**Product**
A skid-mounted, hydraulic A-frame that launches and recovers a remotely operated vehicle (ROV) over a ship's side.

**Who needs it and why**
Survey and offshore service ships. A vehicle that swings on its cable is damaged or hurts people, so it must be held while it crosses the ship's edge.

**Volume, cost and shop**
- 10 a year, to order.
- Works cost under EUR 400,000, without winch, cable and power unit.
- We are a heavy fabricator with cutting, forming, welding, machining and painting. Our lathes take work up to 500 mm. Suppliers cover castings, forgings, gears, hydraulics, plastics and rubber.

**Performance**
- Working load 12 t; proof load 1.25 times that.
- Outboard: load centre at least 5 m beyond the frame's front edge.
- Inboard: load centre at least 1 m behind that edge, with 4 m of clear height above the deck.
- At least 2.9 m clear between the legs.
- Deck to full reach within 2 minutes.
- Damp and trim the load through 10° either way, along and across the ship.
- Turn it 150° either way.
- Hold the load if oil or current fails.

**Size and mass**
- On deck: 6.5 x 5.4 m at most.
- Parked height: 6.1 m at most.
- Mass: 16 t at most.

**Fits to**
- Ship's foundation: M30 bolts.
- Oil: 250 bar, 150 l/min. Current: 24 V, 20 A.
- Umbilical: 34 mm, at least 1.2 m bend diameter over the sheave.
- Lifting bullet on the umbilical: head 140 mm across and 20 mm high, 45° nose, 80 mm neck.
- The landed vehicle stands on the frame's deck on four feet, 30 kN each.

**Environment**
Open deck, salt spray, -20 to 45 °C.

---

**What the load asks of the frame**

Twelve tonnes weigh 118 kN. The hardest case is full reach. With the load 5.87 m from the leg pivots, it tips the frame with 117.7 x 5.87 = 691 kNm. The second case is the load 15° from plumb, where it tries to swing the docking head. The third is a failed supply, when trapped oil and closed latches must hold everything.

**Why the frame has a knuckle**

A plain A-frame is simpler. To put the load 5.3 m beyond its pivots at 60° of lean, it needs 6.1 m legs. Upright it then passes the height limit. Leaned out, its crossbar is only 3 m up, and a docking head takes 1.9 m of that.

I therefore use 5.1 m legs and a boom that hinges at their tops, with the head 2.73 m out. The legs lean 38° outboard and 31° inboard, and the boom rises 62° from square. With the boom level the head reaches 5.87 m from the pivots. With the boom at 60° it comes 0.94 m inboard of them.

A head fixed to the boom would tilt the vehicle by those 60°. Mine hangs on a separate swing beam, which pitches in brackets under the boom. The hanger rolls on that beam, and the latch slews at the hanger's foot.

**Legs, boom and skid from section and plate**

Ten frames a year and the cost aim rule out cast members and special sections here. The structure is S355, sawn from hollow section or cut from plate, and welded. Hollow members also keep the mass down.

- **Legs:** 400 x 200 x 20 tube. At the luffing lug each carries 59 kN x 4.03 m = 238 kNm, about 117 MPa from the payload.
- **Boom arms:** 400 x 200 boxes of 10 mm plate. Each is two pressed channels, so diaphragms and cross tubes are welded in before the second channel closes the box.
- **Swing beam:** 300 x 200 x 20 tube. The load at mid-span gives 118 x 3.5 / 4 = 103 kNm, about 80 MPa.
- **Deck:** 10 mm panels on 80 x 60 x 5 stringers. A 30 kN vehicle foot on the longest gives 30 x 1.005 / 8 = 3.8 kNm, about 145 MPa with welded ends.

Eight feet take four M30 bolts each. When the holding valves open at full reach, a luffing cylinder lifts its anchor with about 500 kN. Two 50 mm spring pins in each foot take uplift in shear.

**Luffing and knuckle cylinders**

The luffing cylinders stand behind the legs, so an outboard load pulls on them and their rods, then drawn far out, cannot buckle. Bore 200 and rod 100 give 589 kN each at 250 bar. At full reach the lever is 1.077 m, so the pair gives 1268 kNm. The payload takes 691, and 577 remains for the frame's weight and the sea.

The knuckle cylinders, bore 180, push 636 kN each. Their shortest lever, at 62°, is 0.66 m: 840 kNm against at most 324 from the payload.

Counterbalance valves bolted to the barrels hold both axes and open at 350 bar. The luffing barrel's 25 mm wall then sees 159 MPa, and the knuckle barrel's 19 mm wall 185 MPa. Each barrel's head is turned separately and butt-welded on, because the whole barrel is too long for our lathes. The rods are chromed stainless steel, for the salt.

**Keeping the head plumb**

A free-hanging head needs no cylinders, but it swings with the ship. Two trunnion cylinders, bore 200, work on 290 mm cranks. At the ends of travel their levers shrink to 120 and 138 mm. At 280 bar the pair still holds the head out with 880 x 0.12 x 2 = 211 kNm at one end, pushing, and 739 x 0.138 x 2 = 204 kNm at the other, pulling. The payload at the latch, 15° from plumb, needs 118 x 1.55 x sin 15° = 47 kNm.

In mid-travel the same pressure would give 510 kNm and break the hanger. The relief valve is therefore proportional. The controller lowers it as the lever grows, and without current it falls to 110 bar, which is 200 kNm at the longest lever. A faulty encoder or controller could still leave it high in mid-travel and drop the load, so a plain valve fixed at 110 bar must replace it. The ends of travel then keep 290 x 0.138 x 2 = 80 kNm, too little for holding the load out level. At 10° from plumb, 5° before the ends, the pair pulls with 290 x 0.166 x 2 = 96 kNm on one side and pushes with 346 x 0.139 x 2 = 96 on the other. A 4 m vehicle that the ring holds needs 118 x 3.55 x sin 10° = 73 there, which leaves 23 for the head's own weight.

For roll, two bought cylinders of bore 63 stand in a V and are rated at 82 kNm. At 15° the payload needs 118 x 1.8 x sin 15° = 55 kNm, and the ring that steadies the vehicle can add an estimated 25 kNm before it gives.

**Turning and gripping the vehicle**

A bought slewing ring carries the latch. An 865 Nm motor drives it through 17 and 102 teeth, giving 5.2 kNm. Taking the vehicle as 12,000 kg m², reaching 9°/s in one second needs 1.9 kNm. A rotary union keeps the latch's hoses from twisting, and the range is 170° each way.

Three hardened stainless dogs slide under the bullet's head. Springs shut them and oil opens them, so a failure leaves them shut. Each bears on about 1190 mm², so 39 kN presses with 33 MPa. The load lies on their flat tops and cannot push them open.

Three folding arms press a padded ring onto the vehicle. An accumulator makes their cylinders act as springs.

**The sheave**

The groove's floor is 1296 mm across. Turning such a wheel in one piece is beyond our lathes. Instead it is sand-cast in steel, with a polyurethane liner for the cable. A turned hub is set true to the groove, bolted and dowelled. An acetal roller keeps the cable in. It has 1 mm of end float in all, against 0.44 mm of growth from 20 to 45 °C.

**Pins and bearings**

Main pins are 42CrMo4, hard chromed. The frame and head joints run in greased bronze bushes, with bores finished after welding. The main cylinders have lined spherical bearings, which forgive the weldments' errors. Encoders read magnets across 3 mm of air, so the pins may float.

**Hoses and cables**

Supply lines enter through one plate at the rear. Luff, knuckle and pitch valves sit under a deck hatch, and the head has its own bank on the swing beam. Hoses run inside skid, legs and boom, through lined holes. Slack loops lie at the pivots, the leg tops and under the swing beam.

**Assembly and service**

The skid is welded, bored and painted first. Leg feet are pinned in and the legs bolted on. Luffing cylinders, boom and knuckle cylinders follow, then pitch cylinders and swing beam. The docking head is built on a stand and hung as one unit. The main joints' bushes have grease nipples, their pins have threads for a puller, and the latch's fairlead comes out from below.

**Check against the brief**

- **12 t:** the payload stresses above are well below yield: at 1.25 times the load the legs see 146 MPa, and S355 of 20 mm yields at 345. The frame's own weight, the sea and the welds' fatigue come on top and are to be worked out before release. The whole load path is to be tested at 1.25 times the load.
- **Outboard reach:** met, 5.54 m beyond the foremost edge.
- **Inboard:** met, 1.27 m with 4.45 m clear under the raised ring and 4.27 m under the lowered one.
- **Between the legs:** met, 3.25 m.
- **Two minutes:** to be timed. Filling every main and pitch cylinder once takes 174 litres, or 70 s.
- **Damping range:** met by the head in pitch, but the ring gives too early for a 4 m vehicle, and the roll cylinders are still to be checked with a ring of 41 kNm. The travel is 15° each way up to 60° of boom slope, and at 10° of roll the payload's 37 kNm and the present ring's 25 stay within the cylinders' 82. **Turning:** met, 170°.
- **Holding without supply:** valves and spring-shut dogs provide it; to be tested.
- **Deck space:** met, 5.85 x 4.89 m. **Parked height:** met, 5.52 m with legs upright and boom level.
- **Mass:** estimated at 14 t; to be weighed.
- **Sheave bend:** met, 1296 mm.
- **Foundation:** met, four M30 holes in each of eight feet.
- **Vehicle's feet:** the stringers carry 30 kN each, at 145 MPa of the 355 they yield at; a foot between them, on the panel alone, is to be tested.
- **Oil and bullet:** met by the couplings and valves, which take 280 bar and at the main bank 150 l/min, and the latch's 146 mm passage for the 140 mm head. The shut dogs leave 100 mm for the 80 mm neck.
- **Current:** all valve coils and lamps together take 19.5 of the 20 A, or 18.9 with the plain pitch valve; with the sensors on top, to be tested. Their currents must first be added up from the data sheets, and smaller lamps chosen if the sum passes 20 A.
- **Salt and temperature:** to be tested.
- **Cost:** not costed; parts and shop hours are still to be added up against the EUR 400,000. Standard sections, cut plate, the lined sheave and bought small cylinders serve it.

I accept these weak spots, save where I name a change:

- A vehicle only 4 m high, set down while latched, needs a lower boom and stands only about 0.8 m behind the front edge. The buyer must still say whether its feet then find the deck; if not, the winch has to lower it the last 0.45 m, unlatched.
- The frame's far inboard corner would need 93° of pitch against 75° available, so the controller keeps out of it.
- Holding the load out level makes the hanger yield locally, with an estimated 3 mm of set. It is a limit case, not a duty, but the load hangs on these plates: they must be thickened, by an amount still to be worked out, until 200 kNm stays safely below yield, which adds mass. The model that follows lacks this, the plain pitch valve and the stronger ring, and can't be released without all three.
- The ring steadies the vehicle up to an estimated 25 kNm, then gives. A 4 m vehicle, its weight some 2 m below the latch, needs 118 x 2 x sin 10° = 41 kNm at 10°, so the ring's arms, cylinders and accumulator must be sized for that. With the payload's 37 this takes 78 of the roll cylinders' 82 kNm. Only 4 are left for the head's own weight, so whether they must grow is to be checked before release.
- A slanting umbilical bends over a 200 mm radius in the fairlead, which its maker must accept. His answer is open, and a refusal means a fairlead with a larger radius.

design.py (build123d, millimetres) builds the pieces and their assembly, and ends with product, the parts list, where each made piece names the folder of its shop programs. Its other words: bodies: what moves as one, the first standing still; joins: how the copies of a body hold; joints: a tree, each at 0 in the pose drawn; stops: copies that meet at the end of a range; loops: pins that close a linkage; couples: gears, screws, belts and cables; cables: drawn only; order: each copy with the way it comes from, and how far; show: about six seconds of the product at work; stands: false if it is held, hung or bolted down; mounted: what a wall, door or bench holds; carries: the load of its use; yearly: how many are made in a year; spec: the ratings, loads, sizes and flows of such a product; drives: what moves each axis; tools: tool points with their payload; tolerances: datums, sizes and fits that matter, by piece. Part 1 of 5:

FILE: design.py
"""Knuckle A-frame that launches and recovers an ROV: skid, two legs, boom, swing beam and docking head."""

import math
from collections import defaultdict, namedtuple
from contextlib import contextmanager
from functools import cache

from build123d import *


Round = namedtuple("Round", "x y r")  # a lug: an outline wraps this circle
Hollow = namedtuple("Hollow", "w h wall")  # EN 10210 hollow section, corners of two walls
Ram = namedtuple("Ram", "bore outside wall stroke screw circle port_turn")  # wall: of the tube before honing
SmallRam = namedtuple("SmallRam", "outside barrel rod rod_length pin eye base_width tip_width")
TrunnionRam = namedtuple("TrunnionRam", "outside front back rod rod_length pin eye tip_width")  # front, back: the barrel's ends, from the trunnion

# ---- Axes. x points inboard, y runs across the skid; the legs pivot at x = 0.
SIDES = (-1, 1)
LEG_Y, PIVOT_Z, LEG_LENGTH = 1800, 170, 5100
KNUCKLE_Z = PIVOT_Z + LEG_LENGTH
PITCH_AT = (-2730, -370)  # from the knuckle
ROLL_Z = 260  # above the pitch axis
SLEW_Z = -1280  # from the pitch axis to the top of the slewing ring
LUFF_RANGE, KNUCKLE_RANGE = (-31, 38), (0, 62)  # from the barrels' lengths
FREE_SWING, STEEPEST_BOOM = 15, 60  # the head's swing to either side of plumb, up to that slope of the boom
PITCH_RANGE = (KNUCKLE_RANGE[0] - LUFF_RANGE[1] - FREE_SWING, STEEPEST_BOOM + FREE_SWING)
ROLL_RANGE, SLEW_RANGE, CUSHION_RANGE, DOG_TRAVEL = (-15, 15), (-170, 170), (0, 21), 35
PAYLOAD_KG, OIL_BAR, HOLDING_BAR = 12000, 250, 350  # the holding valves open at 2.1 times the load at full reach

# ---- Plate, fits and pins
THIN, LIGHT, PLATE, CHEEK, FLANGE, HEAVY = 10, 15, 20, 25, 30, 40
SEAM = 0.2  # a cut hole is this much wider than the boss that is welded into it
TUMBLED, EDGE_BREAK = 300, 0.5  # plates up to that length are tumbled, and longer ones have their cut edges ground off
ROOM = 1.6  # a diaphragm is trimmed this much smaller than its tube as measured, and is tacked against one wall
PLAY, BUSH_PRESS, PRESS, END_FLOAT, SIDE_PLAY = 0.2, 0.08, 0.05, 1, 0.5
HOSE_HOLE, SENSOR_HOLE, GROMMET_WALL = 50, 25, 3  # a lined hose hole passes an ISO 8434-1 nut 20S, 41.6 over corners
DRAIN = 12
CLAMP, CLAMP_LANES, CLAMP_DROPS, LANE = (120, 20, 46), 7, (30, 12), 13  # hose clamp; its rows of hoses and cables, from its foot
CLEAR = {6: 6.6, 8: 9, 10: 11, 12: 13.5, 16: 17.5, 20: 22, 30: 33}  # ISO 273 medium
HEXAGON = {8: (13, 5.3), 10: (16, 6.4), 12: (18, 7.5), 16: (24, 10), 20: (30, 12.5)}  # ISO 4017: flats, head
SOCKET = {6: (10, 5), 8: (13, 6), 10: (16, 8), 12: (18, 10), 16: (24, 14), 20: (30, 17)}  # ISO 4762: head, key
CIRCLIP = {20: (19, 1.3, 1.2, 23.4), 30: (28.6, 1.6, 1.5, 38), 40: (37.5, 1.85, 1.75, 50), 80: (76.5, 2.65, 2.5, 92)}  # DIN 471: groove, width, clip, outside
FRAME_PIN, SWING_PIN, RAM_PIN, HEAD_PIN, PITCH_PIN, FORK_PIN, CUSHION_PIN, SMALL_PIN = 120, 110, 100, 80, 80, 40, 30, 20
FRAME_BUSH, HEAD_BUSH = (FRAME_PIN, 140, 60, 180, 8), (SWING_PIN, 125, 80, 150, 5)  # bore, seat, length, flange, its thickness
FRAME_GREASE, HEAD_GREASE, SEAT_SPARE = 18, 45, 3  # from a bush's flange to its grease groove; its seat is this much longer than it
BOSS_D, BOSS_IN, BOSS_OUT, SHORT_BOSS_OUT, BOSS_CIRCLE = 180, 51, 130, 90, 145  # faces from the cylinder's plane
KEEPER_D, PIN_PROUD, LUG_R = 190, 5, 115
SPOT_D, SPOT_DEPTH = 40, 5  # under the head of a cross bolt

# ---- Skid
FRONT, STEP_X, REAR, SKID_Y, NECK_Y, OUTRIGGER_Y = -290, 1490, 5420, 1975, 1625, 2150
MAIN_BEAM, END_BEAM, CROSS_MEMBER = Hollow(250, 350, 10), Hollow(150, 350, 10), Hollow(150, 250, 10)
SKID_Z = 10
SKID_TOP, SKID_MID = SKID_Z + MAIN_BEAM.h, SKID_Z + MAIN_BEAM.h / 2
MAIN_LENGTH, MAIN_MID = REAR - FRONT - 2 * END_BEAM.w, (REAR + FRONT) / 2
CROSS_PITCH, CROSS_Z, STRINGER = 985, SKID_TOP - CROSS_MEMBER.h / 2, Hollow(60, 80, 5)
CROSS_X = (250, *(REAR - END_BEAM.w / 2 - k * CROSS_PITCH for k in (4, 3, 2, 1)))
SUPPLY_Y = (-150, -50, 50, 150)  # cable, drain, return, pressure
BULKHEAD, BULKHEAD_SCREWS = (460, 120), [(y, z) for y in (-210, 210) for z in (-40, 40)]
SOLE_PAD = 400  # bears on the ship's deck under each pivot
WELL_HOLES_X, LUFF_HOLES_X, SENSOR_WAY = (480, 550, 620, 690, 760), (990, 1060), (165, PIVOT_Z)
FOOT_X = (330, 1090, 3185, 5085)  # two on the outrigger, two on the side web
STUB_X = (STEP_X + LIGHT / 2, CROSS_X[2], FOOT_X[2], (FOOT_X[2] + FOOT_X[3]) / 2, FOOT_X[3])
WEB_JOINT = FOOT_X[2] + 55  # behind a foot
WINDOW, WINDOW_X, WINDOW_Z = (185, 95), (1780, 4520), 250
SCUPPER, SCUPPER_X, SCUPPER_Z = (80, 20), (2520, 3420, 4320), 330
EARTH_HOLE = (1680, 85)
PATCH, PATCH_X, PATCH_Z = (160, 100, 4), (3870, 4770), 190
OUTRIGGER_TOP, OUTRIGGER_END, WELL_END, WELL_Y = 290, 1260, 470, 150
INNER_WEB_X, NOSE_Z, NOSE_DRAIN, HUMP_R = (900, 1400), 130, 50, 140
KERB = ((560, SKID_TOP), (510, 450, 30), (-260, 450, 40), (-330, 400, 30), (-330, 110, 30))
ANCHOR, ANCHOR_BASE, ANCHOR_SLOT = (1135, 650), (680, 1370), (1290, 130, 110)
PIVOT_D, PIVOT_HUB, PIVOT_PIN_LENGTH, PIVOT_PIN_IN = 220, 105, 480, 170
PIVOT_BOSS_Y = PIVOT_HUB + END_FLOAT + FRAME_BUSH[4]
COVER_D, COVER_CIRCLE, COVER_BOLTS = 250, 185, 8
FOOT_W, FOOT_H, FOOT_OUT, SOLE = 280, 290, 295, 60
FOOT_BOLTS = [(x, z) for x in (-100, 100) for z in (105, 175, 245)]
FOOT_PIN, FOOT_PINS = (50, 40), [(0, 120), (0, 220)]  # they take the foot's 500 kN of uplift in shear
DECK_BOLTS = [(x, y) for x in (-95, 95) for y in (120, 235)]  # M30, into the ship's deck
RIB_X, RIB = 45, ((PLATE, SOLE), (270, SOLE), (270, 80), (50, 280), (PLATE, 280))
DECK_STRIPS, DECK_GAP, DECK_JOINT = 5, 4, CROSS_X[2] + 30
DECK_PITCH = 2 * NECK_Y / DECK_STRIPS
STRINGER_Y = [k * DECK_PITCH / 2 for k in range(-3, 4)]  # under the seams and the middle of the inner strips
HATCH_SCREWS = [(x, y) for x in (FRONT + END_BEAM.w / 2, *CROSS_X[:3]) for y in (-270, 270)]
HATCH_DOUBLER = (960, 570)  # spans the valve bay
HATCH_EYES = [(-900, 0), (900, 0)]  # M10 for eye bolts
TRAY_W, TRAY_Z, BANK_X, BOX_X = 600, 110, 620, 1080
BANK, HEAD_BANK, JUNCTION = (300, 380, 190), (160, 400, 130), (200, 300, 120)
EAR, EAR_T, GLANDS_Y = 35, 10, range(-112, 113, 28)  # mounting ears of valve banks and boxes; the boxes' cable glands

# ---- Legs, from the pivot
LEG = Hollow(400, 200, 20)
LUFF_LUG, KNUCKLE_LUG = (365, 2980), (-395, 3510)
SPLICE_Z, SPLICE, FOOT_CHEEK_Y = 245, (520, 270), 80
SPLICE_BOLTS = [(x, y) for x in (-232, 232) for y in (-105, -35, 35, 105)]
SPLICE_SLOT = (142, 60, 124)  # hose way
TUBE_FROM, TUBE_TO = SPLICE_Z + FLANGE, 4890
LEG_DIAPHRAGM_Z, PLUG_D, PLUG_X = (LUFF_LUG[1], KNUCKLE_LUG[1], 4770), 30, (-100, 100)
LEG_SLOT, LEG_ROOM, LEG_HOSE_Y, LEG_HOSE_Z = (290, 120), 8, 30, 3370  # the room is the diaphragm's, along the cheeks
LUG_CHEEK = ((-195, 2710), (205, 2710), (235, 2810, 80), Round(*LUFF_LUG, LUG_R), (225, 3390, 150), (205, 3690), (-195, 3690), (-235, 3640, 60), Round(*KNUCKLE_LUG, LUG_R), (-200, 3040, 150))
CLOSER_FROM, CLOSER_ANGLE, CLOSER_LENGTH = (-207, 3085), 36, 320
KNUCKLE_R, KNUCKLE_D, KNUCKLE_CIRCLE = 120, 190, 158
TOP_CHEEK = ((-200, 4700), (205, 4700), (215, 4900, 150), Round(0, LEG_LENGTH, KNUCKLE_R), (-200, 4900, 150))
SIGN, SIGN_Z = (290, 700, 3), 2300

# ---- Boom, from the knuckle
ARM, ARM_RISE, ARM_BEND = Hollow(200, 400, 10), 40, 20
ARM_ROOT, ARM_LENGTH = -295, 2990
ARM_TIP, ARM_TOP, ARM_BOTTOM = ARM_ROOT - ARM_LENGTH, ARM_RISE + ARM.h / 2, ARM_RISE - ARM.h / 2
CROSS_BEAM = Hollow(200, 400, 12.5)
BOOM_LUG, PITCH_BASE = (-1275, -280), (-1590, -240)
SLEEVE, SLEEVE_X = (133, 10), (-2225, -1725)
ARM_DIAPHRAGM_X, ARM_SLOT = (-700, BOOM_LUG[0], -1975, PITCH_AT[0]), (110, 320)
ARM_HOSE_X, ARM_HOSE_D = (-2560, -2070), 60
KNUCKLE_HUB = LEG.h / 2 - END_FLOAT - FRAME_BUSH[4]
TAIL_Y, TAIL_SLOT = 60, (-85, 110, 70)
TAIL = ((ARM_ROOT + FLANGE, ARM_BOTTOM), Round(0, 0, KNUCKLE_R), (ARM_ROOT + FLANGE, ARM_TOP))
TAIL_LID_ANGLE, TAIL_LID_LENGTH, TAIL_LID_DROP = 22.5, 300, 20
BRACKET_Y, PITCH_HUB_D, PITCH_HUB = 60, 160, 90
BRACKET = ((ARM_TIP + 10, ARM_BOTTOM), Round(*PITCH_AT, 140), (-2085, -335, 400), (-1450, -335, 100), Round(*BOOM_LUG, LUG_R), (-990, ARM_BOTTOM))
STOW_HOLE, LASHING_HOLE, LASHING_D = (-2430, -225, 60), (-2450, -340), 40
GUSSET_R, GUSSET_LAP = 1000, 70
PITCH_SLEEVE_D, PITCH_SLEEVE, SLEEVE_PLUG, PITCH_COVER_CIRCLE = 130, 87, (80, 95, 20), 138  # the plug: hole, flange, length
TRUNNION_BUSH, TRUNNION_COLLAR, TRUNNION_W = (90, 100, 50), (260, 130), 264  # bore, seat, length; diameter, length; over the shoulders
TRUNNION_TILT, TRUNNION_BLOCK_AT, TRUNNION_BLOCK, BRACKET_TIE = 12, (-590, 100), (240, 100), 280  # from the trunnion, along the cylinder's least slope
TRUNNION_CHEEK = ((-720, 30, 20), Round(0, 0, 95), (-460, 170, 100), (-720, 170, 20))
CHEEK_CLAMPS = [(-110, 20), (-400, 100)]
CHEEK_PIN, CHEEK_PINS, CHEEK_SCREWS = (50, 90), [(-70, 0), (70, 0)], [(x, z) for x in (-20, 20) for z in (-26, 26)]  # the pins take 440 kN in shear
STRAP_X, STRAP_W, STRAP_T, STANDOFF = (-480, -380), 90, 8, (30, 60)
STRAP_Y = ARM.w / 2 + STANDOFF[1]
ENCODER_D, ENCODER_CIRCLE, ENCODER_BODY, ENCODER_REACH = 140, 112, (85, 65), 18
MAGNET_HOLE, MAGNET_GAP = 30, 3  # the encoders read a magnet across air, so the pins are free to float

# ---- Main cylinders, along z from the base pin
LUFF_RAM, KNUCKLE_RAM = Ram(200, 250, 25.4, 1395, 16, 232, 30), Ram(180, 218, 19.05, 1050, 12, 206, 25)
ROD_D, GLAND_SCREWS, SPARE = 100, 12, 3
ROD_CHAMFER, ROD_CONE = 4, ((98.6, 3.3), (ROD_D - 0.1, 5.1))  # ISO 5597 lead-in of 20 degrees
EYE_R, EYE_T, EYE_FOOT, EYE_FOOT_W, EYE_ROOT, EYE_BEVEL = 110, 80, 125, 90, 6, 30  # ISO 9692-1 double bevel: root face, degrees
BALL_D, BALL_OUT, BALL_W, BALL_IN_W, BALL_NECK = 130, 150, 55, 100, 110  # ISO 12240-1 series W, GE 100 LO
EYE_GROOVE, EYE_CLIP = (154, 2.7), (144, 2.5)  # snap ring SB 150
CAP_RIM, CAP_BEVEL, CAP_SPIGOT, LAND, LAND_D = 15, 10, 30, 20, 140
PISTON_L, PISTON_POCKET, PISTON_RECESS, PISTON_CIRCLE, PISTON_SCREWS = 80, 25, 22, 60, 5
GLAND_NOSE, GLAND_SPIGOT, GLAND_RIM, GLAND_COLLAR, COLLAR_L = 40, 40, 30, 14, 36
GLAND_L = GLAND_NOSE + GLAND_SPIGOT + GLAND_RIM
HEAD_L, HEAD_PORT, HEAD_SEAT_L, HEAD_BEVEL = 110, 68, 82, 8  # the barrel's turned head; port and seat from its mouth
CONE_RISE, CONE_L = 4, 6  # its two lead-ins, on the diameter and along
BAND, PISTON_SEAL = (15, 1.5), (12, 7.5)  # grooves: width, depth
BAND_Z, PISTON_SEAL_Z = (10, 55), 34
ROD_GROOVES = {"Guide ring": (10, 30, 1.5), "Buffer seal": (50, 7, 6), "Rod seal": (66, 12, 7), "Wiper": (99, 8, 5)}  # from the gland's nose, width, depth
WIPER_MOUTH, WIPER_LIP = ROD_D + 5, 5  # ISO 6195 type A
GLAND_RING, BACK_UP, ROD_RING_Z = (52, 8, 4), 1.7, 64  # the O-ring's groove: from the nose, width, depth
PORT, PORT_D, PORT_H, PORT_WAY, PORT_PILOT = 27, 50, 28, 15, (25, 12)  # ISO 6149, M27 x 2
BANJO_H, HOLDING_VALVE, PIPE, PIPE_SOCKET = 40, (100, 80), (20, 3), 15
BARREL_FROM = EYE_FOOT + CAP_RIM

# ---- Swing beam and hanger, from the pitch axis
CRANK, CRANK_GAP = (0, -290), 100  # the lever is 120 and 138 at the ends of the pitch range
PITCH_RAM_Y = LEG_Y - PITCH_SLEEVE - END_FLOAT - TRUNNION_W / 2
SWING, SWING_RISE, SWING_END = Hollow(200, 300, 20), 30, PITCH_RAM_Y - CRANK_GAP / 2 - FLANGE
UNDER_BEAM, OVER_BEAM, CRANK_W = SWING_RISE - SWING.h / 2, SWING_RISE + SWING.h / 2, CRANK_GAP + 2 * FLANGE
SWING_BOSS_FROM, SWING_BOSS_TAIL, SWING_BOSS_D, SWING_COLLAR_D, SWING_DIAPHRAGM_Y, SWING_PLUG_X = 1410, 110, 140, 170, 1415, 35
PITCH_SHIM = 5  # picked from 1 to 10 for the gap as welded
SWING_BOSS_TO = LEG_Y - PITCH_HUB - HEAD_BUSH[4] - PITCH_SHIM - END_FLOAT / 2
AXLE_TAIL, AXLE_FROM, AXLE_STEP, AXLE_TO = 100, 1520, 1620, LEG_Y + PITCH_HUB + THIN - ENCODER_REACH
CRANK_PLATE = (Round(-320, -20, 40), Round(*CRANK, 75), Round(340, -170, 40), (125, 205, 20), (-125, 205, 20))
CRANK_CLAMPS = [(-60, -90), (60, 140)]
CRANK_BLOCK = ((-SWING.w / 2, UNDER_BEAM, 20), (0, UNDER_BEAM), (SWING.w / 2, 100), (SWING.w / 2, OVER_BEAM, 20), (-SWING.w / 2, OVER_BEAM, 20))
ROLL_HUB_D, ROLL_HUB, SADDLE_T = 160, 114, 12
SADDLE = ((-400, -80), (400, -80), (400, 100, 60), Round(0, ROLL_Z, 115), (-400, 100, 60))
ROLL_TOP, ROLL_FOOT, ROLL_RAM_X = (645, 30), (190, -1100), -170
FORK_T, FORK_GAP = LIGHT, HEAVY + 2 * END_FLOAT
ROLL_EAR_HALF, ROLL_EAR_FROM, ROLL_WEB_H = 60, -5, 115  # the roll cylinders' forks
ROLL_EAR = (Round(0, 0, 42), (ROLL_EAR_HALF, ROLL_EAR_FROM), (ROLL_EAR_HALF, 65), (-ROLL_EAR_HALF, 65), (-ROLL_EAR_HALF, ROLL_EAR_FROM))
LAMP, LAMP_Y, LAMP_Z, LAMP_LUG_T = (300, 180, 130), 1270, -300, 8
HEAD_BANK_Y, HEAD_BOX_Y, CLAMP_Y, ACCUMULATOR = 820, -700, 380, (156, 200)
HANGER_Y, YOKE_X, YOKE = 80, 120, (90, 380)  # the yoke's lower and upper edge
ROLL_PLATE_D, ROLL_PLATE_BOLTS = 150, 70  # on the roll pin, which ties the two yokes against the winch's pull
ROLL_KEEPER, ROLL_KEEPER_CIRCLE = 150, 156
POST, POST_TOP = Hollow(100, 50, 8), 330
PILOT = 3  # the slewing ring sits this deep in the slew plate, and on a spigot as high
SLEW_PLATE_TOP = FLANGE - PILOT
SLEW_TOP = SLEW_Z + SLEW_PLATE_TOP
SHEAVE_AT, SHEAVE_D, SHEAVE_W, UMBILICAL = (665, -665), 1380, 100, 34
SHEAVE_BOSS_D, SHEAVE_BOSS_HALF, SHEAVE_STEP = 300, 35, 9
GROOVE_R, LINER = UMBILICAL / 2 + 1, 8
HUB_FLANGE_D, HUB_CIRCLE, HUB_BOLTS, HUB_DOWEL, CORE_ROOM = 290, 250, 12, (20, 50), 4
SHEAVE_GREASE, SLEEVE_RING = (16, 14.5, 6), (84.8, 4.15)  # nipple's thread, way and cross hole; an O-ring's groove
SWITCH_D, SWITCH_L, SWITCH_GAP = 18, 60, 4  # two switches count the hub's bolt heads, three quarters of a pitch apart
SHEAVE_WEB, SHEAVE_CONE, SHEAVE_HUB_D, SHEAVE_HUB, SHEAVE_HOLE = 20, 580, 200, 70, (450, 10, 70)
SHEAVE_BEARING, SHEAVE_RACE, LIP_SEAL, BEARING_SEAT = (140, 33), 126, (100, 12), 20  # 22216 and its seal
TIE_Z, ROLL_BAR, CLIP_HOLE = -670, (560, 130), 64
ROLL_BAR_BACK, ROLL_BAR_TOP = HEAVY - YOKE_X, ROLL_FOOT[1] + ROLL_BAR[1] / 2
HANGER_CHEEK = ((ROLL_BAR_BACK, SLEW_TOP), (130, SLEW_TOP), (800, -830, 60), (800, -420, 150), (215, POST_TOP, 20), (YOKE_X, POST_TOP), (YOKE_X, -220, 60), (-40, -450, 60),
                (-40, -700, 100), (-YOKE_X, -780), (-YOKE_X, ROLL_BAR_TOP), (ROLL_BAR_BACK, ROLL_BAR_TOP))
HANGER_WINDOWS = (((95, -1175, 20), (570, -875, 30), (520, -620, 30), (85, -570, 30)), ((215, -465, 40), (640, -530, 30), (600, -340, 100), (215, 20, 40)))
STRUT_RIB_H, STRUT_RIBS = 30, (((150, -1190), 32, 620), ((100, -512), -7.7, 440))  # along the cheeks' struts: start, slope, length
GUARD_AT, GUARD_ROLLER = (165, -145), 44
SHEAVE_BOSS_L, HEAD_FLANGE_D, HEAD_FLANGE_CIRCLE, COUNTER = 40, 150, 116, (200, 190, 110)
PITCH_RAM = TrunnionRam(230, 450, 300, 80, 1145, PITCH_PIN, 75, CRANK_GAP - 2 * END_FLOAT)
PITCH_PORTS, PITCH_PORTS_Z, PITCH_PORT_Y = (80, 70, 45), 380, 20  # the block for both hoses, its place from the trunnion, and theirs
ROLL_RAM = SmallRam(90, 820, 36, 950, FORK_PIN, 40, HEAVY, HEAVY)

# ---- Slewing ring, latch and cushion, from the top of the slewing ring
MODULE, RING_TEETH, PINION_TEETH, BACKLASH = 5, 102, 17, 0.3
MOTOR_X = -MODULE * (RING_TEETH + PINION_TEETH) / 2
SLEW_PLATE_R, MOTOR_EAR = 285, 100
CABLE_WAY, CABLE_WAY_X = (130, 124), -20  # for the umbilical, and the hoses to the rotary union
UNION_BORE, UNION_SHAFT, UNION_HEAD, UNION_D, UNION_L, UNION_FLANGE = 90, 120, (170, 20), 190, 130, (244, 12)
UNION_CIRCLE, UNION_STAYS = 220, [(65, -25), (65, 25)]
UNION_PORT, UNION_INLETS = (13, 10), (65, (219, 193, 167, 141))  # G 1/4; radius and angles
UNION_FLAT, OUTLET_Y, OUTLET_Z = 74, (-49, -21, 21, 49), -114  # toward each dog: cushion twice, latch, sensor
SLEW_H, SLEW_STEP, SLEW_BORE, SLEW_RACE, SLEW_CIRCLES, SLEW_BOLTS = 65, 8, 250, 365, (290, 440), 12
MOTOR_FLANGE, MOTOR_BODY, MOTOR_PILOT, MOTOR_SHAFT, MOTOR_KEY = (142, 18), (100, 215), 125, 32, (10, 3.3)  # ISO 3019-2 flange 125 B4, DIN 6885 key
MOTOR_CIRCLE = 160
PINION_TOP, PINION_W, PINION_GUARD = -10, 55, (70, 4, 200, 72)  # guard: radius, sheet, degrees, height
THIRDS = (0, 120, 240)
# The bullet on the umbilical has a head of 140 x 20 under a nose of 45 degrees, and a neck of 80
BULLET_D, BULLET_PLAY = 140, 6
LATCH_FLANGE_D, LATCH_WAY, LATCH_FLOOR_D, BULLET_WAY, KEY_HOLE = 490, UNION_D + 5, 400, BULLET_D + 10, 22
LATCH_TOP, LATCH_FLOOR, LATCH_APOTHEM = PILOT - SLEW_H - FLANGE, -315, 125
STOP_TOP, BUFFER = -135, (136, 15)  # the plate that stops the bullet, 20 past latching, and its rubber
FAIRLEAD_SHANK, FAIRLEAD_FLANGE, FAIRLEAD_L, FAIRLEAD_CIRCLE, FAIRLEAD_POCKET = 80, (138, 25), 63, 120, (11, 14)
THROAT, TRUMPET_R, TRUMPET_ANGLE = UMBILICAL + 14, 200, 12
LATCH_WALL_W = 2 * LATCH_APOTHEM * math.tan(math.radians(30))
DOG, DOG_NOSE, DOG_BEVEL = (100, 70, 50), 50, 35
DOG_SOCKET, DOG_PIN = (24, 32), (8, 60, 15)  # for the rod; the cross pin, its length, and its place from the tail
DOG_GUIDE, LATCH_RAM_X, LATCH_RAM = (45, 40), 190, (46, 95, 15)  # cylinder: outside, length, flange
LATCH_SCREW_Y = 56
BELL_D, BELL_H, BELL_MOUTH, BELL_CIRCLE, BELL_POCKET = 330, 60, 250, 298, (22, 15)
SHOULDER, KNEE, POST_HEAD, CUSHION_BASE, RING_PIN = (290, -245), (730, -330), (715, -180), (250, -130), (640, -490)
HEEL_X = (170, 205)  # the arm's heel lands on the latch floor when the ring is up
CUSHION_ARM = (*((x, LATCH_FLOOR) for x in HEEL_X), Round(*KNEE, 40), Round(*SHOULDER, 42))
SHOULDER_LUG = ((LATCH_APOTHEM + PLATE, LATCH_FLOOR), Round(*SHOULDER, 45), (262, -188, 15), Round(*CUSHION_BASE, 32), (215, LATCH_TOP), (LATCH_APOTHEM + PLATE, LATCH_TOP))
POST_PLATE = (Round(*RING_PIN, 38), (715, -435, 60), Round(*KNEE, 55), (785, -250, 80), Round(*POST_HEAD, 32), (665, -395, 60))
POST_SPACER_AT, POST_SPACER = (752, -250), (20, 50)
CUSHION_RAM = SmallRam(62, 235, 25, 335, CUSHION_PIN, 28, HEAVY, HEAVY)
SMALL_BUSH, RAM_PORT_H = 46, 18
RING_BALL, RING_RACE = (FORK_PIN, 53, HEAVY, 46), (62, 22)  # ISO 12240-1 series W, GE 40 LO: bore, sphere, width, neck; outside, width
RING_R, RING_TUBE = 749, (101.6, 10)
PADS, PAD_DROP, PAD_WALL, PAD_BOSS, PAD_SCREWS, PAD_FLOOR, PAD_POCKET, PAD_SPACER = 6, 82, 16, 44, (-18, 18), 22, 24, 15


# ---- Sketching and placing
def outline(*points):
    """A face, anticlockwise through (x, y) corners, (x, y, r) rounded corners and Round lugs."""
    centres = [Vector(p[0], p[1]) for p in points]
    radii = [p.r if isinstance(p, Round) else 0 for p in points]
    normals, edges = [], []
    for k, centre in enumerate(centres):
        way = centres[(k + 1) % len(points)] - centre
        normals.append(math.atan2(way.Y, way.X) - math.acos((radii[k] - radii[(k + 1) % len(points)]) / way.length))
    rim = lambda k, turn: centres[k] + Vector(math.cos(turn), math.sin(turn)) * radii[k]
    for k, normal in enumerate(normals):
        if radii[k]:
            wrap = (normal - normals[k - 1]) % math.tau
            edges.append(Edge.make_three_point_arc(rim(k, normal - wrap), rim(k, normal - wrap / 2), rim(k, normal)))
        edges.append(Edge.make_line(rim(k, normal), rim((k + 1) % len(points), normal)))
    face = Face(Wire(edges))
    for point, centre in zip(points, centres):
        if len(point) == 3 and not isinstance(point, Round):
            face = face.fillet_2d(point[2], [face.vertices().sort_by_distance(centre)[0]])
    return face


def half_section(*points):
    """The face that a round piece is revolved from: (diameter, z) corners, (diameter, z, c) chamfered ones."""
    corners, path = [Vector(p[0] / 2, 0, p[1]) for p in points], []
    for k, (point, corner) in enumerate(zip(points, corners)):
        beside = corners[k - 1], corners[(k + 1) % len(points)]
        path += [corner + (b - corner).normalized() * point[2] for b in beside] if len(point) == 3 else [corner]
    return Face(Wire.make_polygon(path))


def groove(d, bottom, z, width):
    """The corners of a groove, for a half section that passes it with z rising."""
    return [(d, z), (bottom, z), (bottom, z + width), (d, z + width)]


def holes(d, *centres):
    with Locations(*centres):
        Circle(d / 2, mode=Mode.SUBTRACT)


def slot(width, height, centre=(0, 0), radius=20):
    with Locations(centre):
        RectangleRounded(width, height, radius, mode=Mode.SUBTRACT)


def bore(d, depth, *mouths):
    with Locations(*mouths):
        Cylinder(d / 2, depth, align=(Align.CENTER, Align.CENTER, Align.MAX), mode=Mode.SUBTRACT)


def stud(d, length, *feet):
    with Locations(*feet):
        Cylinder(d / 2, length, align=(Align.CENTER, Align.CENTER, Align.MIN))


def block(size, *feet):
    with Locations(*feet):
        Box(*size, align=(Align.CENTER, Align.CENTER, Align.MIN))


def break_edges(plate, *open_holes):
    """Chamfers the outline, the openings and the holes of these diameters, on both faces of a plate that is too long to be tumbled."""
    if round(max(plate.part.bounding_box().size)) <= TUMBLED:
        return
    faces = plate.faces().sort_by(SortBy.AREA)[-2:]
    openings = [wire for face in faces for wire in face.inner_wires() if len(wire.edges()) > 1 or round(2 * wire.edge().radius, 2) in open_holes]
    chamfer([edge for wire in [face.outer_wire() for face in faces] + openings for edge in wire.edges()], EDGE_BREAK)


def break_ends(tube, axis):
    """Chamfers the outer rim at both ends of a sawn or bent length, where its weld leaves it bare."""
    ends = tube.faces().sort_by(axis)
    chamfer([edge for end in (ends[0], ends[-1]) for edge in end.outer_wire().edges()], EDGE_BREAK)


def on_circle(d, count, start=45):
    return [polar_xy(d / 2, start + 360 * k / count) for k in range(count)]


def polar_xy(radius, angle):
    return radius * math.cos(math.radians(angle)), radius * math.sin(math.radians(angle))


def level(points, z):
    return [Pos(x, y, z) for x, y in points]


def to_y(x, y, z, way=1):
    """A place whose z axis points along y."""
    return Location((x, y, z), (-90 * way, 0, 0))


def to_x(x, y, z, way=1):
    return Location((x, y, z), (0, 90 * way, 0))


def down(x, y, z):
    return Location((x, y, z), (180, 0, 0))


def aimed(base, tip, pin):
    """The place of a cylinder: z from base to tip, y along its pins."""
    way = (tip.position - base.position).normalized()
    return Location(Plane(base.position, Vector(pin).cross(way), way))


def ears(size):
    """Where the screws of a valve bank or junction box stand."""
    return [(a * (size[0] / 2 - EAR / 2 - 5), b * (size[1] + EAR) / 2) for a in SIDES for b in SIDES]


def hollow_section(section, length, plane):
    """A length of hollow section, square to the plane and centred on it."""
    with BuildPart() as part:
        with BuildSketch(plane):
            RectangleRounded(section.w, section.h, 2 * section.wall)
            RectangleRounded(section.w - 2 * section.wall, section.h - 2 * section.wall, section.wall, mode=Mode.SUBTRACT)
        extrude(amount=length / 2, both=True)
    return part.part


def flat_bar(width, height, thickness, plane, radius=0):
    """A rectangle of plate, centred on the plane."""
    with BuildPart() as part:
        with BuildSketch(plane):
            RectangleRounded(width, height, radius) if radius else Rectangle(width, height)
        extrude(amount=thickness / 2, both=True)
        break_edges(part)
    return part.part


def sleeve(inside, outside, length, edge=0):
    """A plain ring or tube on z = 0, its edges chamfered if it is turned."""
    c = (edge,) if edge else ()
    with BuildPart() as part:
        revolve(half_section((inside, 0, *c), (outside, 0, *c), (outside, length, *c), (inside, length, *c)), Axis.Z)
    return part.part


def disc(d, thickness, centre_hole, *patterns):
    """A round plate on z = 0; each pattern is a hole's diameter and its centres."""
    with BuildPart() as part:
        with BuildSketch():
            Circle(d / 2)
            if centre_hole:
                holes(centre_hole, (0, 0))
            for hole, centres in patterns:
                holes(hole, *centres)
        extrude(amount=thickness)
        break_edges(part)
    return part.part


def pinned_plate(points, thickness, *pins, plane=Plane.XZ):
    """A plate centred on the plane; each of the pins is a hole's diameter and its centres."""
    with BuildPart() as part:
        with BuildSketch(plane):
            add(outline(*points))
            for d, *centres in pins:
                holes(d, *centres)
        extrude(amount=thickness / 2, both=True)
        break_edges(part)
    return part.part


def gear_face(teeth):
    """Involute teeth of 20 degrees, the first on +x."""
    pitch = MODULE * teeth / 2
    base, tip, root = pitch * math.cos(math.radians(20)), pitch + MODULE, pitch - 1.25 * MODULE
    involute = lambda r: math.tan(math.acos(base / r)) - math.acos(base / r)
    half = lambda r: math.degrees((math.pi * MODULE / 2 - BACKLASH) / (2 * pitch) + involute(pitch) - involute(r))
    start = max(base, root)
    flank = [start + (tip - start) * f for f in (0, 0.15, 0.4, 0.7, 1)] if base > root else [root, pitch, tip]
    edges = []
    for k in range(teeth):
        mid, step = 360 * k / teeth, 360 / teeth
        for way in SIDES:
            spots = [polar_xy(r, mid + way * half(r)) for r in flank]
            edges += [Edge.make_three_point_arc(*spots[i:i + 3]) for i in range(0, len(spots) - 1, 2)]
            if base > root:
                edges.append(Edge.make_line(polar_xy(root, mid + way * half(start)), spots[0]))
        edges.append(Edge.make_three_point_arc(*(polar_xy(tip, mid + way * half(tip)) for way in (-1, 0, 1))))
        edges.append(Edge.make_three_point_arc(*(polar_xy(root, mid + turn) for turn in (half(start), step / 2, step - half(start)))))
    return Face(Wire.combine(edges)[0])


# ---- Skid
@cache
def make_main_beam():
    with BuildPart() as part:
        add(hollow_section(MAIN_BEAM, MAIN_LENGTH, Plane.YZ))
        break_ends(part, Axis.X)
        bore(HOSE_HOLE, MAIN_BEAM.w, *(to_y(x - MAIN_MID, MAIN_BEAM.w / 2, 0) for x in WELL_HOLES_X + LUFF_HOLES_X))
    return part.part


def hatch_threads(x, top):
    """The tapped holes for the hatch in the beam that lies at x."""
    return [Pos(sx - x, sy, top) for sx, sy in HATCH_SCREWS if abs(sx - x) < END_BEAM.w / 2]


@cache
def make_front_beam():
    with BuildPart() as part:
        add(hollow_section(END_BEAM, 2 * NECK_Y, Plane.XZ))
        break_ends(part, Axis.Y)
        bore(10, END_BEAM.wall, *hatch_threads(FRONT + END_BEAM.w / 2, END_BEAM.h / 2))
    return part.part


@cache
def make_rear_beam():
    with BuildPart() as part:
        add(hollow_section(END_BEAM, 2 * (SKID_Y - PLATE), Plane.XZ))
        break_ends(part, Axis.Y)
        bore(HOSE_HOLE, END_BEAM.w, *(to_x(END_BEAM.w / 2, y, CROSS_Z - SKID_MID) for y in SUPPLY_Y))
        bore(10, END_BEAM.wall, *(to_x(END_BEAM.w / 2, y, CROSS_Z - SKID_MID + z) for y, z in BULKHEAD_SCREWS))
    return part.part


@cache
def make_bulkhead_plate():
    """Tapped M36 x 2. The hoses are made up to its couplings before it is screwed on."""
    with BuildPart() as part:
        with BuildSketch(Plane.YZ):
            RectangleRounded(*BULKHEAD, 15)
            holes(36, *((y, 0) for y in SUPPLY_Y))
            holes(CLEAR[10], *BULKHEAD_SCREWS)
        extrude(amount=CHEEK)
        break_edges(part)
    return part.part


@cache
def make_sole_pad():
    return flat_bar(SOLE_PAD, OUTRIGGER_Y - NECK_Y, SKID_Z, Plane.XY)


@cache
def make_cross_member(x=CROSS_X[-1]):
    """Those under the hatch are tapped for its screws."""
    with BuildPart() as part:
        add(hollow_section(CROSS_MEMBER, 2 * (NECK_Y - MAIN_BEAM.w), Plane.XZ))
        bore(HOSE_HOLE, CROSS_MEMBER.w, *(to_x(CROSS_MEMBER.w / 2, y, 0) for y in SUPPLY_Y))
        if threads := hatch_threads(x, CROSS_MEMBER.h / 2):
            bore(10, CROSS_MEMBER.wall, *threads)
    return part.part


def make_bay_member():
    return make_cross_member(CROSS_X[0])


def stringer(start, end):
    """Between the members at start and end."""
    return hollow_section(STRINGER, end - start - CROSS_MEMBER.w, Plane.YZ)


@cache
def make_stringer():
    return stringer(*CROSS_X[1:3])


@cache
def make_bay_stringer():
    return stringer(*CROSS_X[:2])


def side_web(start, end):
    within = lambda points: [p for p in points if start < p[0] < end]
    with BuildPart() as part:
        with BuildSketch(Plane.XZ):
            add(outline((start, SKID_Z), (end, SKID_Z), (end, SKID_TOP + THIN), (start, SKID_TOP + THIN)))
            for centre in within([(x, WINDOW_Z) for x in WINDOW_X]):
                slot(*WINDOW, centre, 10)
            with Locations(*within([(x, SCUPPER_Z) for x in SCUPPER_X])):
                SlotOverall(*SCUPPER, mode=Mode.SUBTRACT)
            holes(20, *within([(foot + x, z) for foot in FOOT_X[2:] for x, z in FOOT_BOLTS] + [EARTH_HOLE]))
            holes(FOOT_PIN[0], *within([(foot + x, z) for foot in FOOT_X[2:] for x, z in FOOT_PINS]))
        extrude(amount=PLATE / 2, both=True)
        break_edges(part, 20)
    return part.part


@cache
def make_front_side_web():
    return side_web(STEP_X, WEB_JOINT)


@cache
def make_rear_side_web():
    return side_web(WEB_JOINT, REAR)


@cache
def make_stub_web():
    return flat_bar(SKID_Y - PLATE - NECK_Y, MAIN_BEAM.h, LIGHT, Plane.YZ)


@cache
def make_patch_plate():
    return flat_bar(*PATCH, Plane.XZ, 8)


@cache
def make_inner_cheek():
    with BuildPart() as part:
        with BuildSketch(Plane.XZ):
            add(outline((FRONT, SKID_Z), (STEP_X, SKID_Z), (STEP_X, SKID_TOP), *KERB))
            holes(PIVOT_D + SEAM, (0, PIVOT_Z))
            holes(HOSE_HOLE, *((x, SKID_MID) for x in WELL_HOLES_X + LUFF_HOLES_X))
        extrude(amount=CHEEK / 2, both=True)
        break_edges(part)
    return part.part


def outrigger_cheek(start, end, feet=()):
    with BuildPart() as part:
        with BuildSketch(Plane.XZ):
            add(outline((start, SKID_Z), (end, SKID_Z), (end, OUTRIGGER_TOP), (HUMP_R, OUTRIGGER_TOP), Round(0, PIVOT_Z, HUMP_R), (start, NOSE_Z)))
            holes(PIVOT_D + SEAM, (0, PIVOT_Z))
            holes(SENSOR_HOLE, SENSOR_WAY)
            for foot in feet:
                holes(20, *((foot + x, z) for x, z in FOOT_BOLTS))
                holes(FOOT_PIN[0], *((foot + x, z) for x, z in FOOT_PINS))
        extrude(amount=CHEEK / 2, both=True)
        break_edges(part)
    return part.part


@cache
def make_middle_cheek():
    return outrigger_cheek(FRONT + PLATE, STEP_X)


@cache
def make_outer_cheek():
    return outrigger_cheek(FRONT, OUTRIGGER_END, FOOT_X[:2])


@cache
def make_inner_web():
    return flat_bar(2 * WELL_Y, OUTRIGGER_TOP - SKID_Z, PLATE, Plane.YZ)


@cache
def make_outer_web():
    return flat_bar(OUTRIGGER_Y - CHEEK - SKID_Y, OUTRIGGER_TOP - SKID_Z, PLATE, Plane.YZ)


@cache
def make_nose_plate():
    with BuildPart() as part:
        with BuildSketch(Plane.YZ):
            Rectangle(OUTRIGGER_Y - NECK_Y - 2 * CHEEK, NOSE_Z - SKID_Z)
            holes(NOSE_DRAIN, (-70, 0), (70, 0))
        extrude(amount=PLATE / 2, both=True)
        break_edges(part, NOSE_DRAIN)
    return part.part


@cache
def make_outrigger_top():
    """From the leg's plane; it is turned over for the other side."""
    shoulder, edge = SKID_Y - LEG_Y, OUTRIGGER_Y - LEG_Y
    with BuildPart() as part:
        with BuildSketch():
            add(outline((WELL_END, -WELL_Y), (STEP_X, -WELL_Y), (STEP_X, shoulder), (OUTRIGGER_END, shoulder, 20), (OUTRIGGER_END, edge),
                        (HUMP_R + 40, edge), (HUMP_R + 40, WELL_Y), (WELL_END, WELL_Y, 20)))
            slot(*ANCHOR_SLOT[1:], (ANCHOR_SLOT[0], 0), 30)  # hose way
        extrude(amount=FLANGE / 2, both=True)
        break_edges(part)
    return part.part


@cache
def make_anchor_plate():
    with BuildPart() as part:
        with BuildSketch(Plane.XZ):
            add(outline(*((x, OUTRIGGER_TOP + FLANGE) for x in ANCHOR_BASE), Round(*ANCHOR, LUG_R)))
            holes(BOSS_D + SEAM, ANCHOR)
        extrude(amount=PLATE / 2, both=True)
        break_edges(part)
    return part.part


def nipple_seat(radius, z, wall, way=1):
    """M10 x 1 thread and grease way, through a hub's wall along x."""
    bore(10, 12, to_x(way * radius, 0, z, way))
    bore(5, wall + 2, to_x(way * radius, 0, z, way))


@cache
def make_inner_pivot_boss():
    with BuildPart() as part:
        add(sleeve(FRAME_BUSH[1], PIVOT_D, LEG_Y - PIVOT_BOSS_Y - NECK_Y, 1))
        nipple_seat(PIVOT_D / 2, FRAME_GREASE, (PIVOT_D - FRAME_BUSH[1]) / 2, -1)
    return part.part


@cache
def make_outer_pivot_boss():
    length = OUTRIGGER_Y - LEG_Y - PIVOT_BOSS_Y
    seat, relief = FRAME_BUSH[1], FRAME_PIN + 10
    with BuildPart() as part:
        revolve(half_section((seat, 0, 1), (PIVOT_D, 0, 1), (PIVOT_D, length, 1), (relief, length, 1), (relief, FRAME_BUSH[2] + SEAT_SPARE), (seat, FRAME_BUSH[2] + SEAT_SPARE)), Axis.Z)
        bore(12, 22, *level(on_circle(COVER_CIRCLE, COVER_BOLTS, 22.5), length))
        nipple_seat(PIVOT_D / 2, FRAME_GREASE, (PIVOT_D - seat) / 2, -1)
    return part.part


ENCODER_SCREWS = on_circle(ENCODER_CIRCLE, 3, 60)


@cache
def make_pivot_cover():
    return disc(COVER_D, LIGHT, MAGNET_HOLE, (CLEAR[12], on_circle(COVER_CIRCLE, COVER_BOLTS, 22.5)), (6, ENCODER_SCREWS))


@cache
def make_blind_pivot_cover():
    return disc(COVER_D, LIGHT, 0, (CLEAR[12], on_circle(COVER_CIRCLE, COVER_BOLTS, 22.5)))


@cache
def make_foot_back():
    with BuildPart() as part:
        with BuildSketch(Plane.XZ):
            add(outline((-FOOT_W / 2, 0), (FOOT_W / 2, 0), (FOOT_W / 2, FOOT_H, 15), (-FOOT_W / 2, FOOT_H, 15)))
            holes(CLEAR[20], *FOOT_BOLTS)
            holes(FOOT_PIN[0], *FOOT_PINS)
        extrude(amount=-PLATE)
    return part.part


@cache
def make_foot_sole():
    with BuildPart() as part:
        with BuildSketch():
            add(outline((-FOOT_W / 2, PLATE), (FOOT_W / 2, PLATE), (FOOT_W / 2, FOOT_OUT, 15), (-FOOT_W / 2, FOOT_OUT, 15)))
            holes(CLEAR[30], *DECK_BOLTS)
        extrude(amount=SOLE)
    return part.part


@cache
def make_foot_rib():
    with BuildPart() as part:
        with BuildSketch(Plane.YZ):
            add(outline(*RIB))
        extrude(amount=PLATE / 2, both=True)
    return part.part


@cache
def make_front_deck_panel():
    return flat_bar(DECK_JOINT - FRONT - DECK_GAP, DECK_PITCH - DECK_GAP, THIN, Plane.XY)


@cache
def make_rear_deck_panel():
    return flat_bar(REAR - DECK_JOINT - DECK_GAP, DECK_PITCH - DECK_GAP, THIN, Plane.XY)


@cache
def make_edge_deck_panel():
    return flat_bar((REAR - STEP_X) / 2 - DECK_GAP, SKID_Y - PLATE - NECK_Y, THIN, Plane.XY)


@cache
def make_deck_hatch():
    with BuildPart() as part:
        add(make_front_deck_panel())
        with Locations(*level([(x - (FRONT + DECK_JOINT) / 2, y) for x, y in HATCH_SCREWS], THIN / 2)):
            CounterSinkHole(CLEAR[10] / 2, 11.2, counter_sink_angle=90)
        bore(10, THIN, *level(HATCH_EYES, THIN / 2))
    return part.part


@cache
def make_hatch_doubler():
    return flat_bar(*HATCH_DOUBLER, LIGHT, Plane.XY, 20)


@cache
def make_valve_tray():
    start, end = CROSS_X[0] + CROSS_MEMBER.w / 2, CROSS_X[1] - CROSS_MEMBER.w / 2
    with BuildPart() as part:
        with BuildSketch():
            add(outline((start, -TRAY_W / 2), (end, -TRAY_W / 2), (end, TRAY_W / 2), (start, TRAY_W / 2)))
            holes(10, *((at + x, y) for at, size in ((BANK_X, BANK), (BOX_X, JUNCTION)) for x, y in ears(size)))
        extrude(amount=PLATE)
        break_edges(part, 10)
    return part.part


# ---- Bosses, bushes and pins. Bosses are turned with stock in their bores, and line-bored when all is welded
def tapped_boss(inside, outside, length, thread, circle):
    with BuildPart() as part:
        add(sleeve(inside, outside, length, 1))
        bore(thread, 1.5 * thread + 2, *level(on_circle(circle, 4), length))
    return part.part


@cache
def make_lug_boss():
    return tapped_boss(RAM_PIN, BOSS_D, BOSS_OUT - BOSS_IN, 12, BOSS_CIRCLE)


@cache
def make_short_lug_boss():
    return tapped_boss(RAM_PIN, BOSS_D, SHORT_BOSS_OUT - BOSS_IN, 12, BOSS_CIRCLE)


@cache
def make_knuckle_boss():
    return tapped_boss(FRAME_PIN, KNUCKLE_D, BOSS_OUT - LEG.h / 2, 12, KNUCKLE_CIRCLE)


@cache
def make_sheave_boss():
    return tapped_boss(HEAD_PIN + PLAY, HEAD_FLANGE_D, SHEAVE_BOSS_L, 10, HEAD_FLANGE_CIRCLE)


def flanged_bush(inside, seat, length, flange, thickness, grease):
    """The flange stands on z = 0 and takes the thrust."""
    way = groove(inside, inside + 4, -grease - 3, 6)[::-1]
    with BuildPart() as part:
        revolve(half_section((inside, -length, 1), (seat + BUSH_PRESS, -length, 1), (seat + BUSH_PRESS, 0), (flange, 0), (flange, thickness, 1), (inside, thickness, 1), *way), Axis.Z)
        bore(5, (seat - inside) / 2, to_x(-seat / 2 - 1, 0, -grease, -1))
    return part.part


def bushed_hub(bush, outside, half, relief, ends=SIDES):
    """The half section of a hub with a bush's seat at each of its ends, and a narrower relief."""
    seat, floor = bush[1], half - bush[2] - SEAT_SPARE
    mouth = lambda s: [(seat, s * half, 1), (seat, s * floor), (relief, s * floor)] if s in ends else [(relief, s * half, 1)]
    return half_section((outside, -half, 1), (outside, half, 1), *mouth(1), *mouth(-1)[::-1])


@cache
def make_frame_bush():
    return flanged_bush(*FRAME_BUSH, FRAME_GREASE)


@cache
def make_head_bush():
    return flanged_bush(*HEAD_BUSH, HEAD_GREASE)


@cache
def make_cushion_bush():
    return sleeve(FORK_PIN, SMALL_BUSH + PRESS, HEAVY, 0.5)


def plain_pin(d, start, end, play=PLAY):
    """Its outer end is tapped M12, for a puller or an encoder's magnet."""
    with BuildPart() as part:
        revolve(half_section((0, start), (d - play, start, 4), (d - play, end, 1), (0, end)), Axis.Z)
        bore(12, 24, Pos(0, 0, end))
    return part.part


@cache
def make_lug_pin():
    return plain_pin(RAM_PIN, -2 * BOSS_OUT - PIN_PROUD, LIGHT + PIN_PROUD)


@cache
def make_short_lug_pin():
    return plain_pin(RAM_PIN, -2 * SHORT_BOSS_OUT - PIN_PROUD, LIGHT + PIN_PROUD)


@cache
def make_knuckle_pin():
    return plain_pin(FRAME_PIN, -2 * BOSS_OUT - PIN_PROUD, LIGHT + PIN_PROUD)


@cache
def make_roll_pin():
    with BuildPart() as part:
        add(plain_pin(SWING_PIN, -2 * (YOKE_X + HEAVY), THIN + PIN_PROUD))
        bore(12, 24, *(down(x, y, -2 * (YOKE_X + HEAVY)) for x, y in on_circle(ROLL_PLATE_BOLTS, 4)))
    return part.part


@cache
def make_roll_pin_plate():
    return disc(ROLL_PLATE_D, PLATE, 0, (CLEAR[12], on_circle(ROLL_PLATE_BOLTS, 4)))


@cache
def make_sheave_shaft():
    """Grease goes from the nipple in its end to the room between the bearings."""
    (nipple, way, cross), middle, end = SHEAVE_GREASE, -HANGER_Y - SHEAVE_BOSS_L, THIN + PIN_PROUD
    with BuildPart() as part:
        revolve(half_section((0, 2 * middle + 2), (HEAD_PIN - 0.02, 2 * middle + 2, 4), (HEAD_PIN - 0.02, end, 1), (0, end)), Axis.Z)
        bore(nipple, 14, Pos(0, 0, end))
        bore(way, end - middle + cross, Pos(0, 0, end))
        bore(cross, HEAD_PIN / 2, to_x(HEAD_PIN / 2, 0, middle))
    return part.part


@cache
def make_pivot_pin():
    with BuildPart() as part:
        add(plain_pin(FRAME_PIN, -PIVOT_PIN_IN, PIVOT_PIN_LENGTH - PIVOT_PIN_IN))
        bore(20, 40, to_x(-FRAME_PIN / 2, 0, 0, -1))
    return part.part

@cache
def make_pitch_axle():
    """From the pitch cylinder's plane, z outward. The cylinder's 880 kN bend it with 390 MPa."""
    start, step, end = (y - PITCH_RAM_Y for y in (AXLE_FROM, AXLE_STEP, AXLE_TO))
    tail, journal = AXLE_TAIL - PLAY, SWING_PIN - PLAY
    with BuildPart() as part:
        revolve(half_section((0, start), (tail, start, 4), (tail, step), (journal, step + 15), (journal, end, 1), (0, end)), Axis.Z)
        bore(12, 24, Pos(0, 0, end))
        bore(16, 32, to_x(-AXLE_TAIL / 2, 0, 0, -1))
    return part.part


@cache
def make_lug_keeper():
    return disc(KEEPER_D, LIGHT, RAM_PIN + 0.1, (CLEAR[12], on_circle(BOSS_CIRCLE, 4)))


@cache
def make_knuckle_keeper():
    return disc(KEEPER_D + 10, LIGHT, FRAME_PIN + 0.1, (CLEAR[12], on_circle(KNUCKLE_CIRCLE, 4)))


@cache
def make_head_keeper():
    return disc(HEAD_FLANGE_D, THIN, HEAD_PIN + 0.1, (CLEAR[10], on_circle(HEAD_FLANGE_CIRCLE, 4)))


ROLL_KEEPER_SCREWS = on_circle(ROLL_KEEPER_CIRCLE, 4)


@cache
def make_roll_keeper():
    """Square, to lie between the hanger's cheeks."""
    with BuildPart() as part:
        with BuildSketch():
            RectangleRounded(ROLL_KEEPER, ROLL_KEEPER, 15)
            holes(SWING_PIN + 0.1, (0, 0))
            holes(CLEAR[10], *ROLL_KEEPER_SCREWS)
        extrude(amount=THIN)
    return part.part


def clip_end(d, grip):
    """The corners of a pin's end, with the groove for its circlip a grip beyond z = 0."""
    bottom, width = CIRCLIP[d][:2]
    return [*groove(d - PLAY, bottom, grip + 0.5, width), (d - PLAY, grip + 8, 1.5), (0, grip + 8)]


def headed_pin(d, grip):
    with BuildPart() as part:
        revolve(half_section((0, -6), (d + 10, -6, 1), (d + 10, 0), (d - PLAY, 0), *clip_end(d, grip)), Axis.Z)
    return part.part


FORK_W, HANGER_W = FORK_GAP + 2 * FORK_T, 2 * (HANGER_Y + PLATE)


@cache
def make_crank_pin():
    return headed_pin(PITCH_PIN, CRANK_W)


@cache
def make_fork_pin():
    return headed_pin(FORK_PIN, FORK_W)


@cache
def make_cushion_pin():
    return headed_pin(CUSHION_PIN, FORK_W)


@cache
def make_guard_pin():
    return headed_pin(SMALL_PIN, HANGER_W)


# ---- Legs
def cross_bolt_seat(outside, inside, thread):
    bore(SPOT_D, SPOT_DEPTH, to_x(-outside / 2, 0, 0, -1))
    bore(CLEAR[thread], (outside - inside) / 2 + 5, to_x(-outside / 2, 0, 0, -1))


@cache
def make_foot_hub():
    with BuildPart() as part:
        revolve(half_section((FRAME_PIN, -PIVOT_HUB, 1), (PIVOT_D, -PIVOT_HUB, 1), (PIVOT_D, PIVOT_HUB, 1), (FRAME_PIN, PIVOT_HUB, 1)), Axis.Z)
        cross_bolt_seat(PIVOT_D, FRAME_PIN, 20)
    return part.part


@cache
def make_foot_cheek():
    with BuildPart() as part:
        with BuildSketch(Plane.XZ):
            add(outline(Round(0, 0, HUMP_R + 5), (LEG.w / 2, SPLICE_Z - FLANGE), (-LEG.w / 2, SPLICE_Z - FLANGE)))
            holes(PIVOT_D + SEAM, (0, 0))
        extrude(amount=FLANGE / 2, both=True)
        break_edges(part)
    return part.part


def splice_flange(hole):
    with BuildPart() as part:
        with BuildSketch():
            RectangleRounded(*SPLICE, 15)
            slot(*SPLICE_SLOT[1:], (SPLICE_SLOT[0], 0), 15)
            holes(hole, *SPLICE_BOLTS)
        extrude(amount=FLANGE)
        break_edges(part)
    return part.part


@cache
def make_foot_flange():
    return splice_flange(20)


@cache
def make_leg_flange():
    return splice_flange(CLEAR[20])


@cache
def make_leg_tube():
    mid = (TUBE_FROM + TUBE_TO) / 2
    with BuildPart() as part:
        add(hollow_section(LEG, TUBE_TO - TUBE_FROM, Plane.XY))
        break_ends(part, Axis.Z)
        bore(PLUG_D, LEG.h, *(to_y(x, LEG.h / 2, z - mid) for x in PLUG_X for z in LEG_DIAPHRAGM_Z))  # plug welds under the cheeks
        bore(HOSE_HOLE, LEG.wall, *(to_x(-LEG.w / 2, s * LEG_HOSE_Y, LEG_HOSE_Z - mid, -1) for s in SIDES))
    return part.part


def diaphragm(size, radius, plane, thickness, way):
    with BuildPart() as part:
        with BuildSketch(plane):
            RectangleRounded(*size, radius)
            slot(*way, radius=30)
        extrude(amount=thickness / 2, both=True)
        break_edges(part)
    return part.part


@cache
def make_leg_diaphragm():
    return diaphragm((LEG.w - 2 * LEG.wall - LEG_ROOM, LEG.h - 2 * LEG.wall - ROOM), LEG.wall, Plane.XY, LIGHT, LEG_SLOT)


@cache
def make_leg_cap():
    return diaphragm((LEG.w, LEG.h - SEAM), 2 * LEG.wall, Plane.XY, LIGHT, LEG_SLOT)


@cache
def make_lug_cheek():
    with BuildPart() as part:
        with BuildSketch(Plane.XZ):
            add(outline(*LUG_CHEEK))
            holes(BOSS_D + SEAM, LUFF_LUG, KNUCKLE_LUG)
        extrude(amount=PLATE / 2, both=True)
        break_edges(part)
    return part.part


@cache
def make_lug_closer():
    return flat_bar(LEG.h, CLOSER_LENGTH, THIN, Plane.YZ)


@cache
def make_top_cheek():
    with BuildPart() as part:
        with BuildSketch(Plane.XZ):
            add(outline(*TOP_CHEEK))
            holes(KNUCKLE_D + SEAM, (0, LEG_LENGTH))
        extrude(amount=PLATE / 2, both=True)
        break_edges(part)
    return part.part


@cache
def make_sign_plate():
    return flat_bar(*SIGN, Plane.XZ, 10)


# ---- Boom
def arm_channel(hose_holes=()):
    """Half an arm: the web lies on z = 0, the flanges rise to the arm's middle plane."""
    with BuildPart() as part:
        with BuildSketch(Plane.YZ.offset(ARM_TIP)):
            with Locations((0, ARM.w / 2)):
                RectangleRounded(ARM.h, ARM.w, ARM_BEND + ARM.wall)
                RectangleRounded(ARM.h - 2 * ARM.wall, ARM.w - 2 * ARM.wall, ARM_BEND, mode=Mode.SUBTRACT)
                Rectangle(ARM.h, ARM.w, align=(Align.CENTER, Align.MIN), mode=Mode.SUBTRACT)
        extrude(amount=ARM_LENGTH)
        break_ends(part, Axis.X)
        bore(SLEEVE[0] + SEAM, ARM.wall, *(Pos(x, 0, ARM.wall) for x in SLEEVE_X))
        chamfer([wire.edge() for wire in part.faces().sort_by(Axis.Z)[0].inner_wires()], EDGE_BREAK)
        if hose_holes:
            bore(ARM_HOSE_D, ARM.wall, *(Pos(x, 0, ARM.wall) for x in hose_holes))
    return part.part


@cache
def make_outer_arm_channel():
    return arm_channel()


@cache
def make_inner_arm_channel():
    return arm_channel(ARM_HOSE_X)


@cache
def make_arm_diaphragm():
    return diaphragm((ARM.w - 2 * ARM.wall - SEAM, ARM.h - 2 * ARM.wall - ROOM), ARM_BEND, Plane.YZ, THIN, ARM_SLOT)


@cache
def make_arm_sleeve():
    return sleeve(SLEEVE[0] - 2 * SLEEVE[1], SLEEVE[0], ARM.w)


@cache
def make_arm_root_plate():
    with BuildPart() as part:
        with BuildSketch(Plane.YZ):
            RectangleRounded(ARM.w, ARM.h, ARM_BEND + ARM.wall)
            slot(*TAIL_SLOT[1:], (0, TAIL_SLOT[0] - ARM_RISE))  # hose way
        extrude(amount=FLANGE)
        break_edges(part)
    return part.part


@cache
def make_arm_tip_plate():
    with BuildPart() as part:
        with BuildSketch(Plane.YZ):
            RectangleRounded(ARM.w, ARM.h, ARM_BEND + ARM.wall)
            holes(2 * DRAIN, (0, PLATE + DRAIN - ARM.h / 2))
        extrude(amount=PLATE / 2, both=True)
        break_edges(part)
    return part.part


@cache
def make_tail_plate():
    with BuildPart() as part:
        with BuildSketch(Plane.XZ):
            add(outline(*TAIL))
            holes(KNUCKLE_D + SEAM, (0, 0))
        extrude(amount=CHEEK / 2, both=True)
        break_edges(part)
    return part.part


@cache
def make_tail_lid():
    return flat_bar(TAIL_LID_LENGTH, 2 * TAIL_Y, THIN, Plane.XY)


@cache
def make_knuckle_hub():
    relief = FRAME_PIN + 10
    with BuildPart() as part:
        revolve(bushed_hub(FRAME_BUSH, KNUCKLE_D, KNUCKLE_HUB, relief), Axis.Z)
        nipple_seat(KNUCKLE_D / 2, 0, (KNUCKLE_D - relief) / 2)
    return part.part


@cache
def make_boom_bracket():
    with BuildPart() as part:
        with BuildSketch(Plane.XZ):
            add(outline(*BRACKET))
            holes(BOSS_D + SEAM, BOOM_LUG)
            holes(PITCH_HUB_D + SEAM, PITCH_AT)
            holes(PITCH_SLEEVE_D + SEAM, PITCH_BASE)
            holes(STOW_HOLE[2], STOW_HOLE[:2])
            holes(LASHING_D, LASHING_HOLE)
        extrude(amount=PLATE / 2, both=True)
        break_edges(part, STOW_HOLE[2], LASHING_D)
    return part.part


PITCH_COVER_BOLTS = on_circle(PITCH_COVER_CIRCLE, 3, 0)
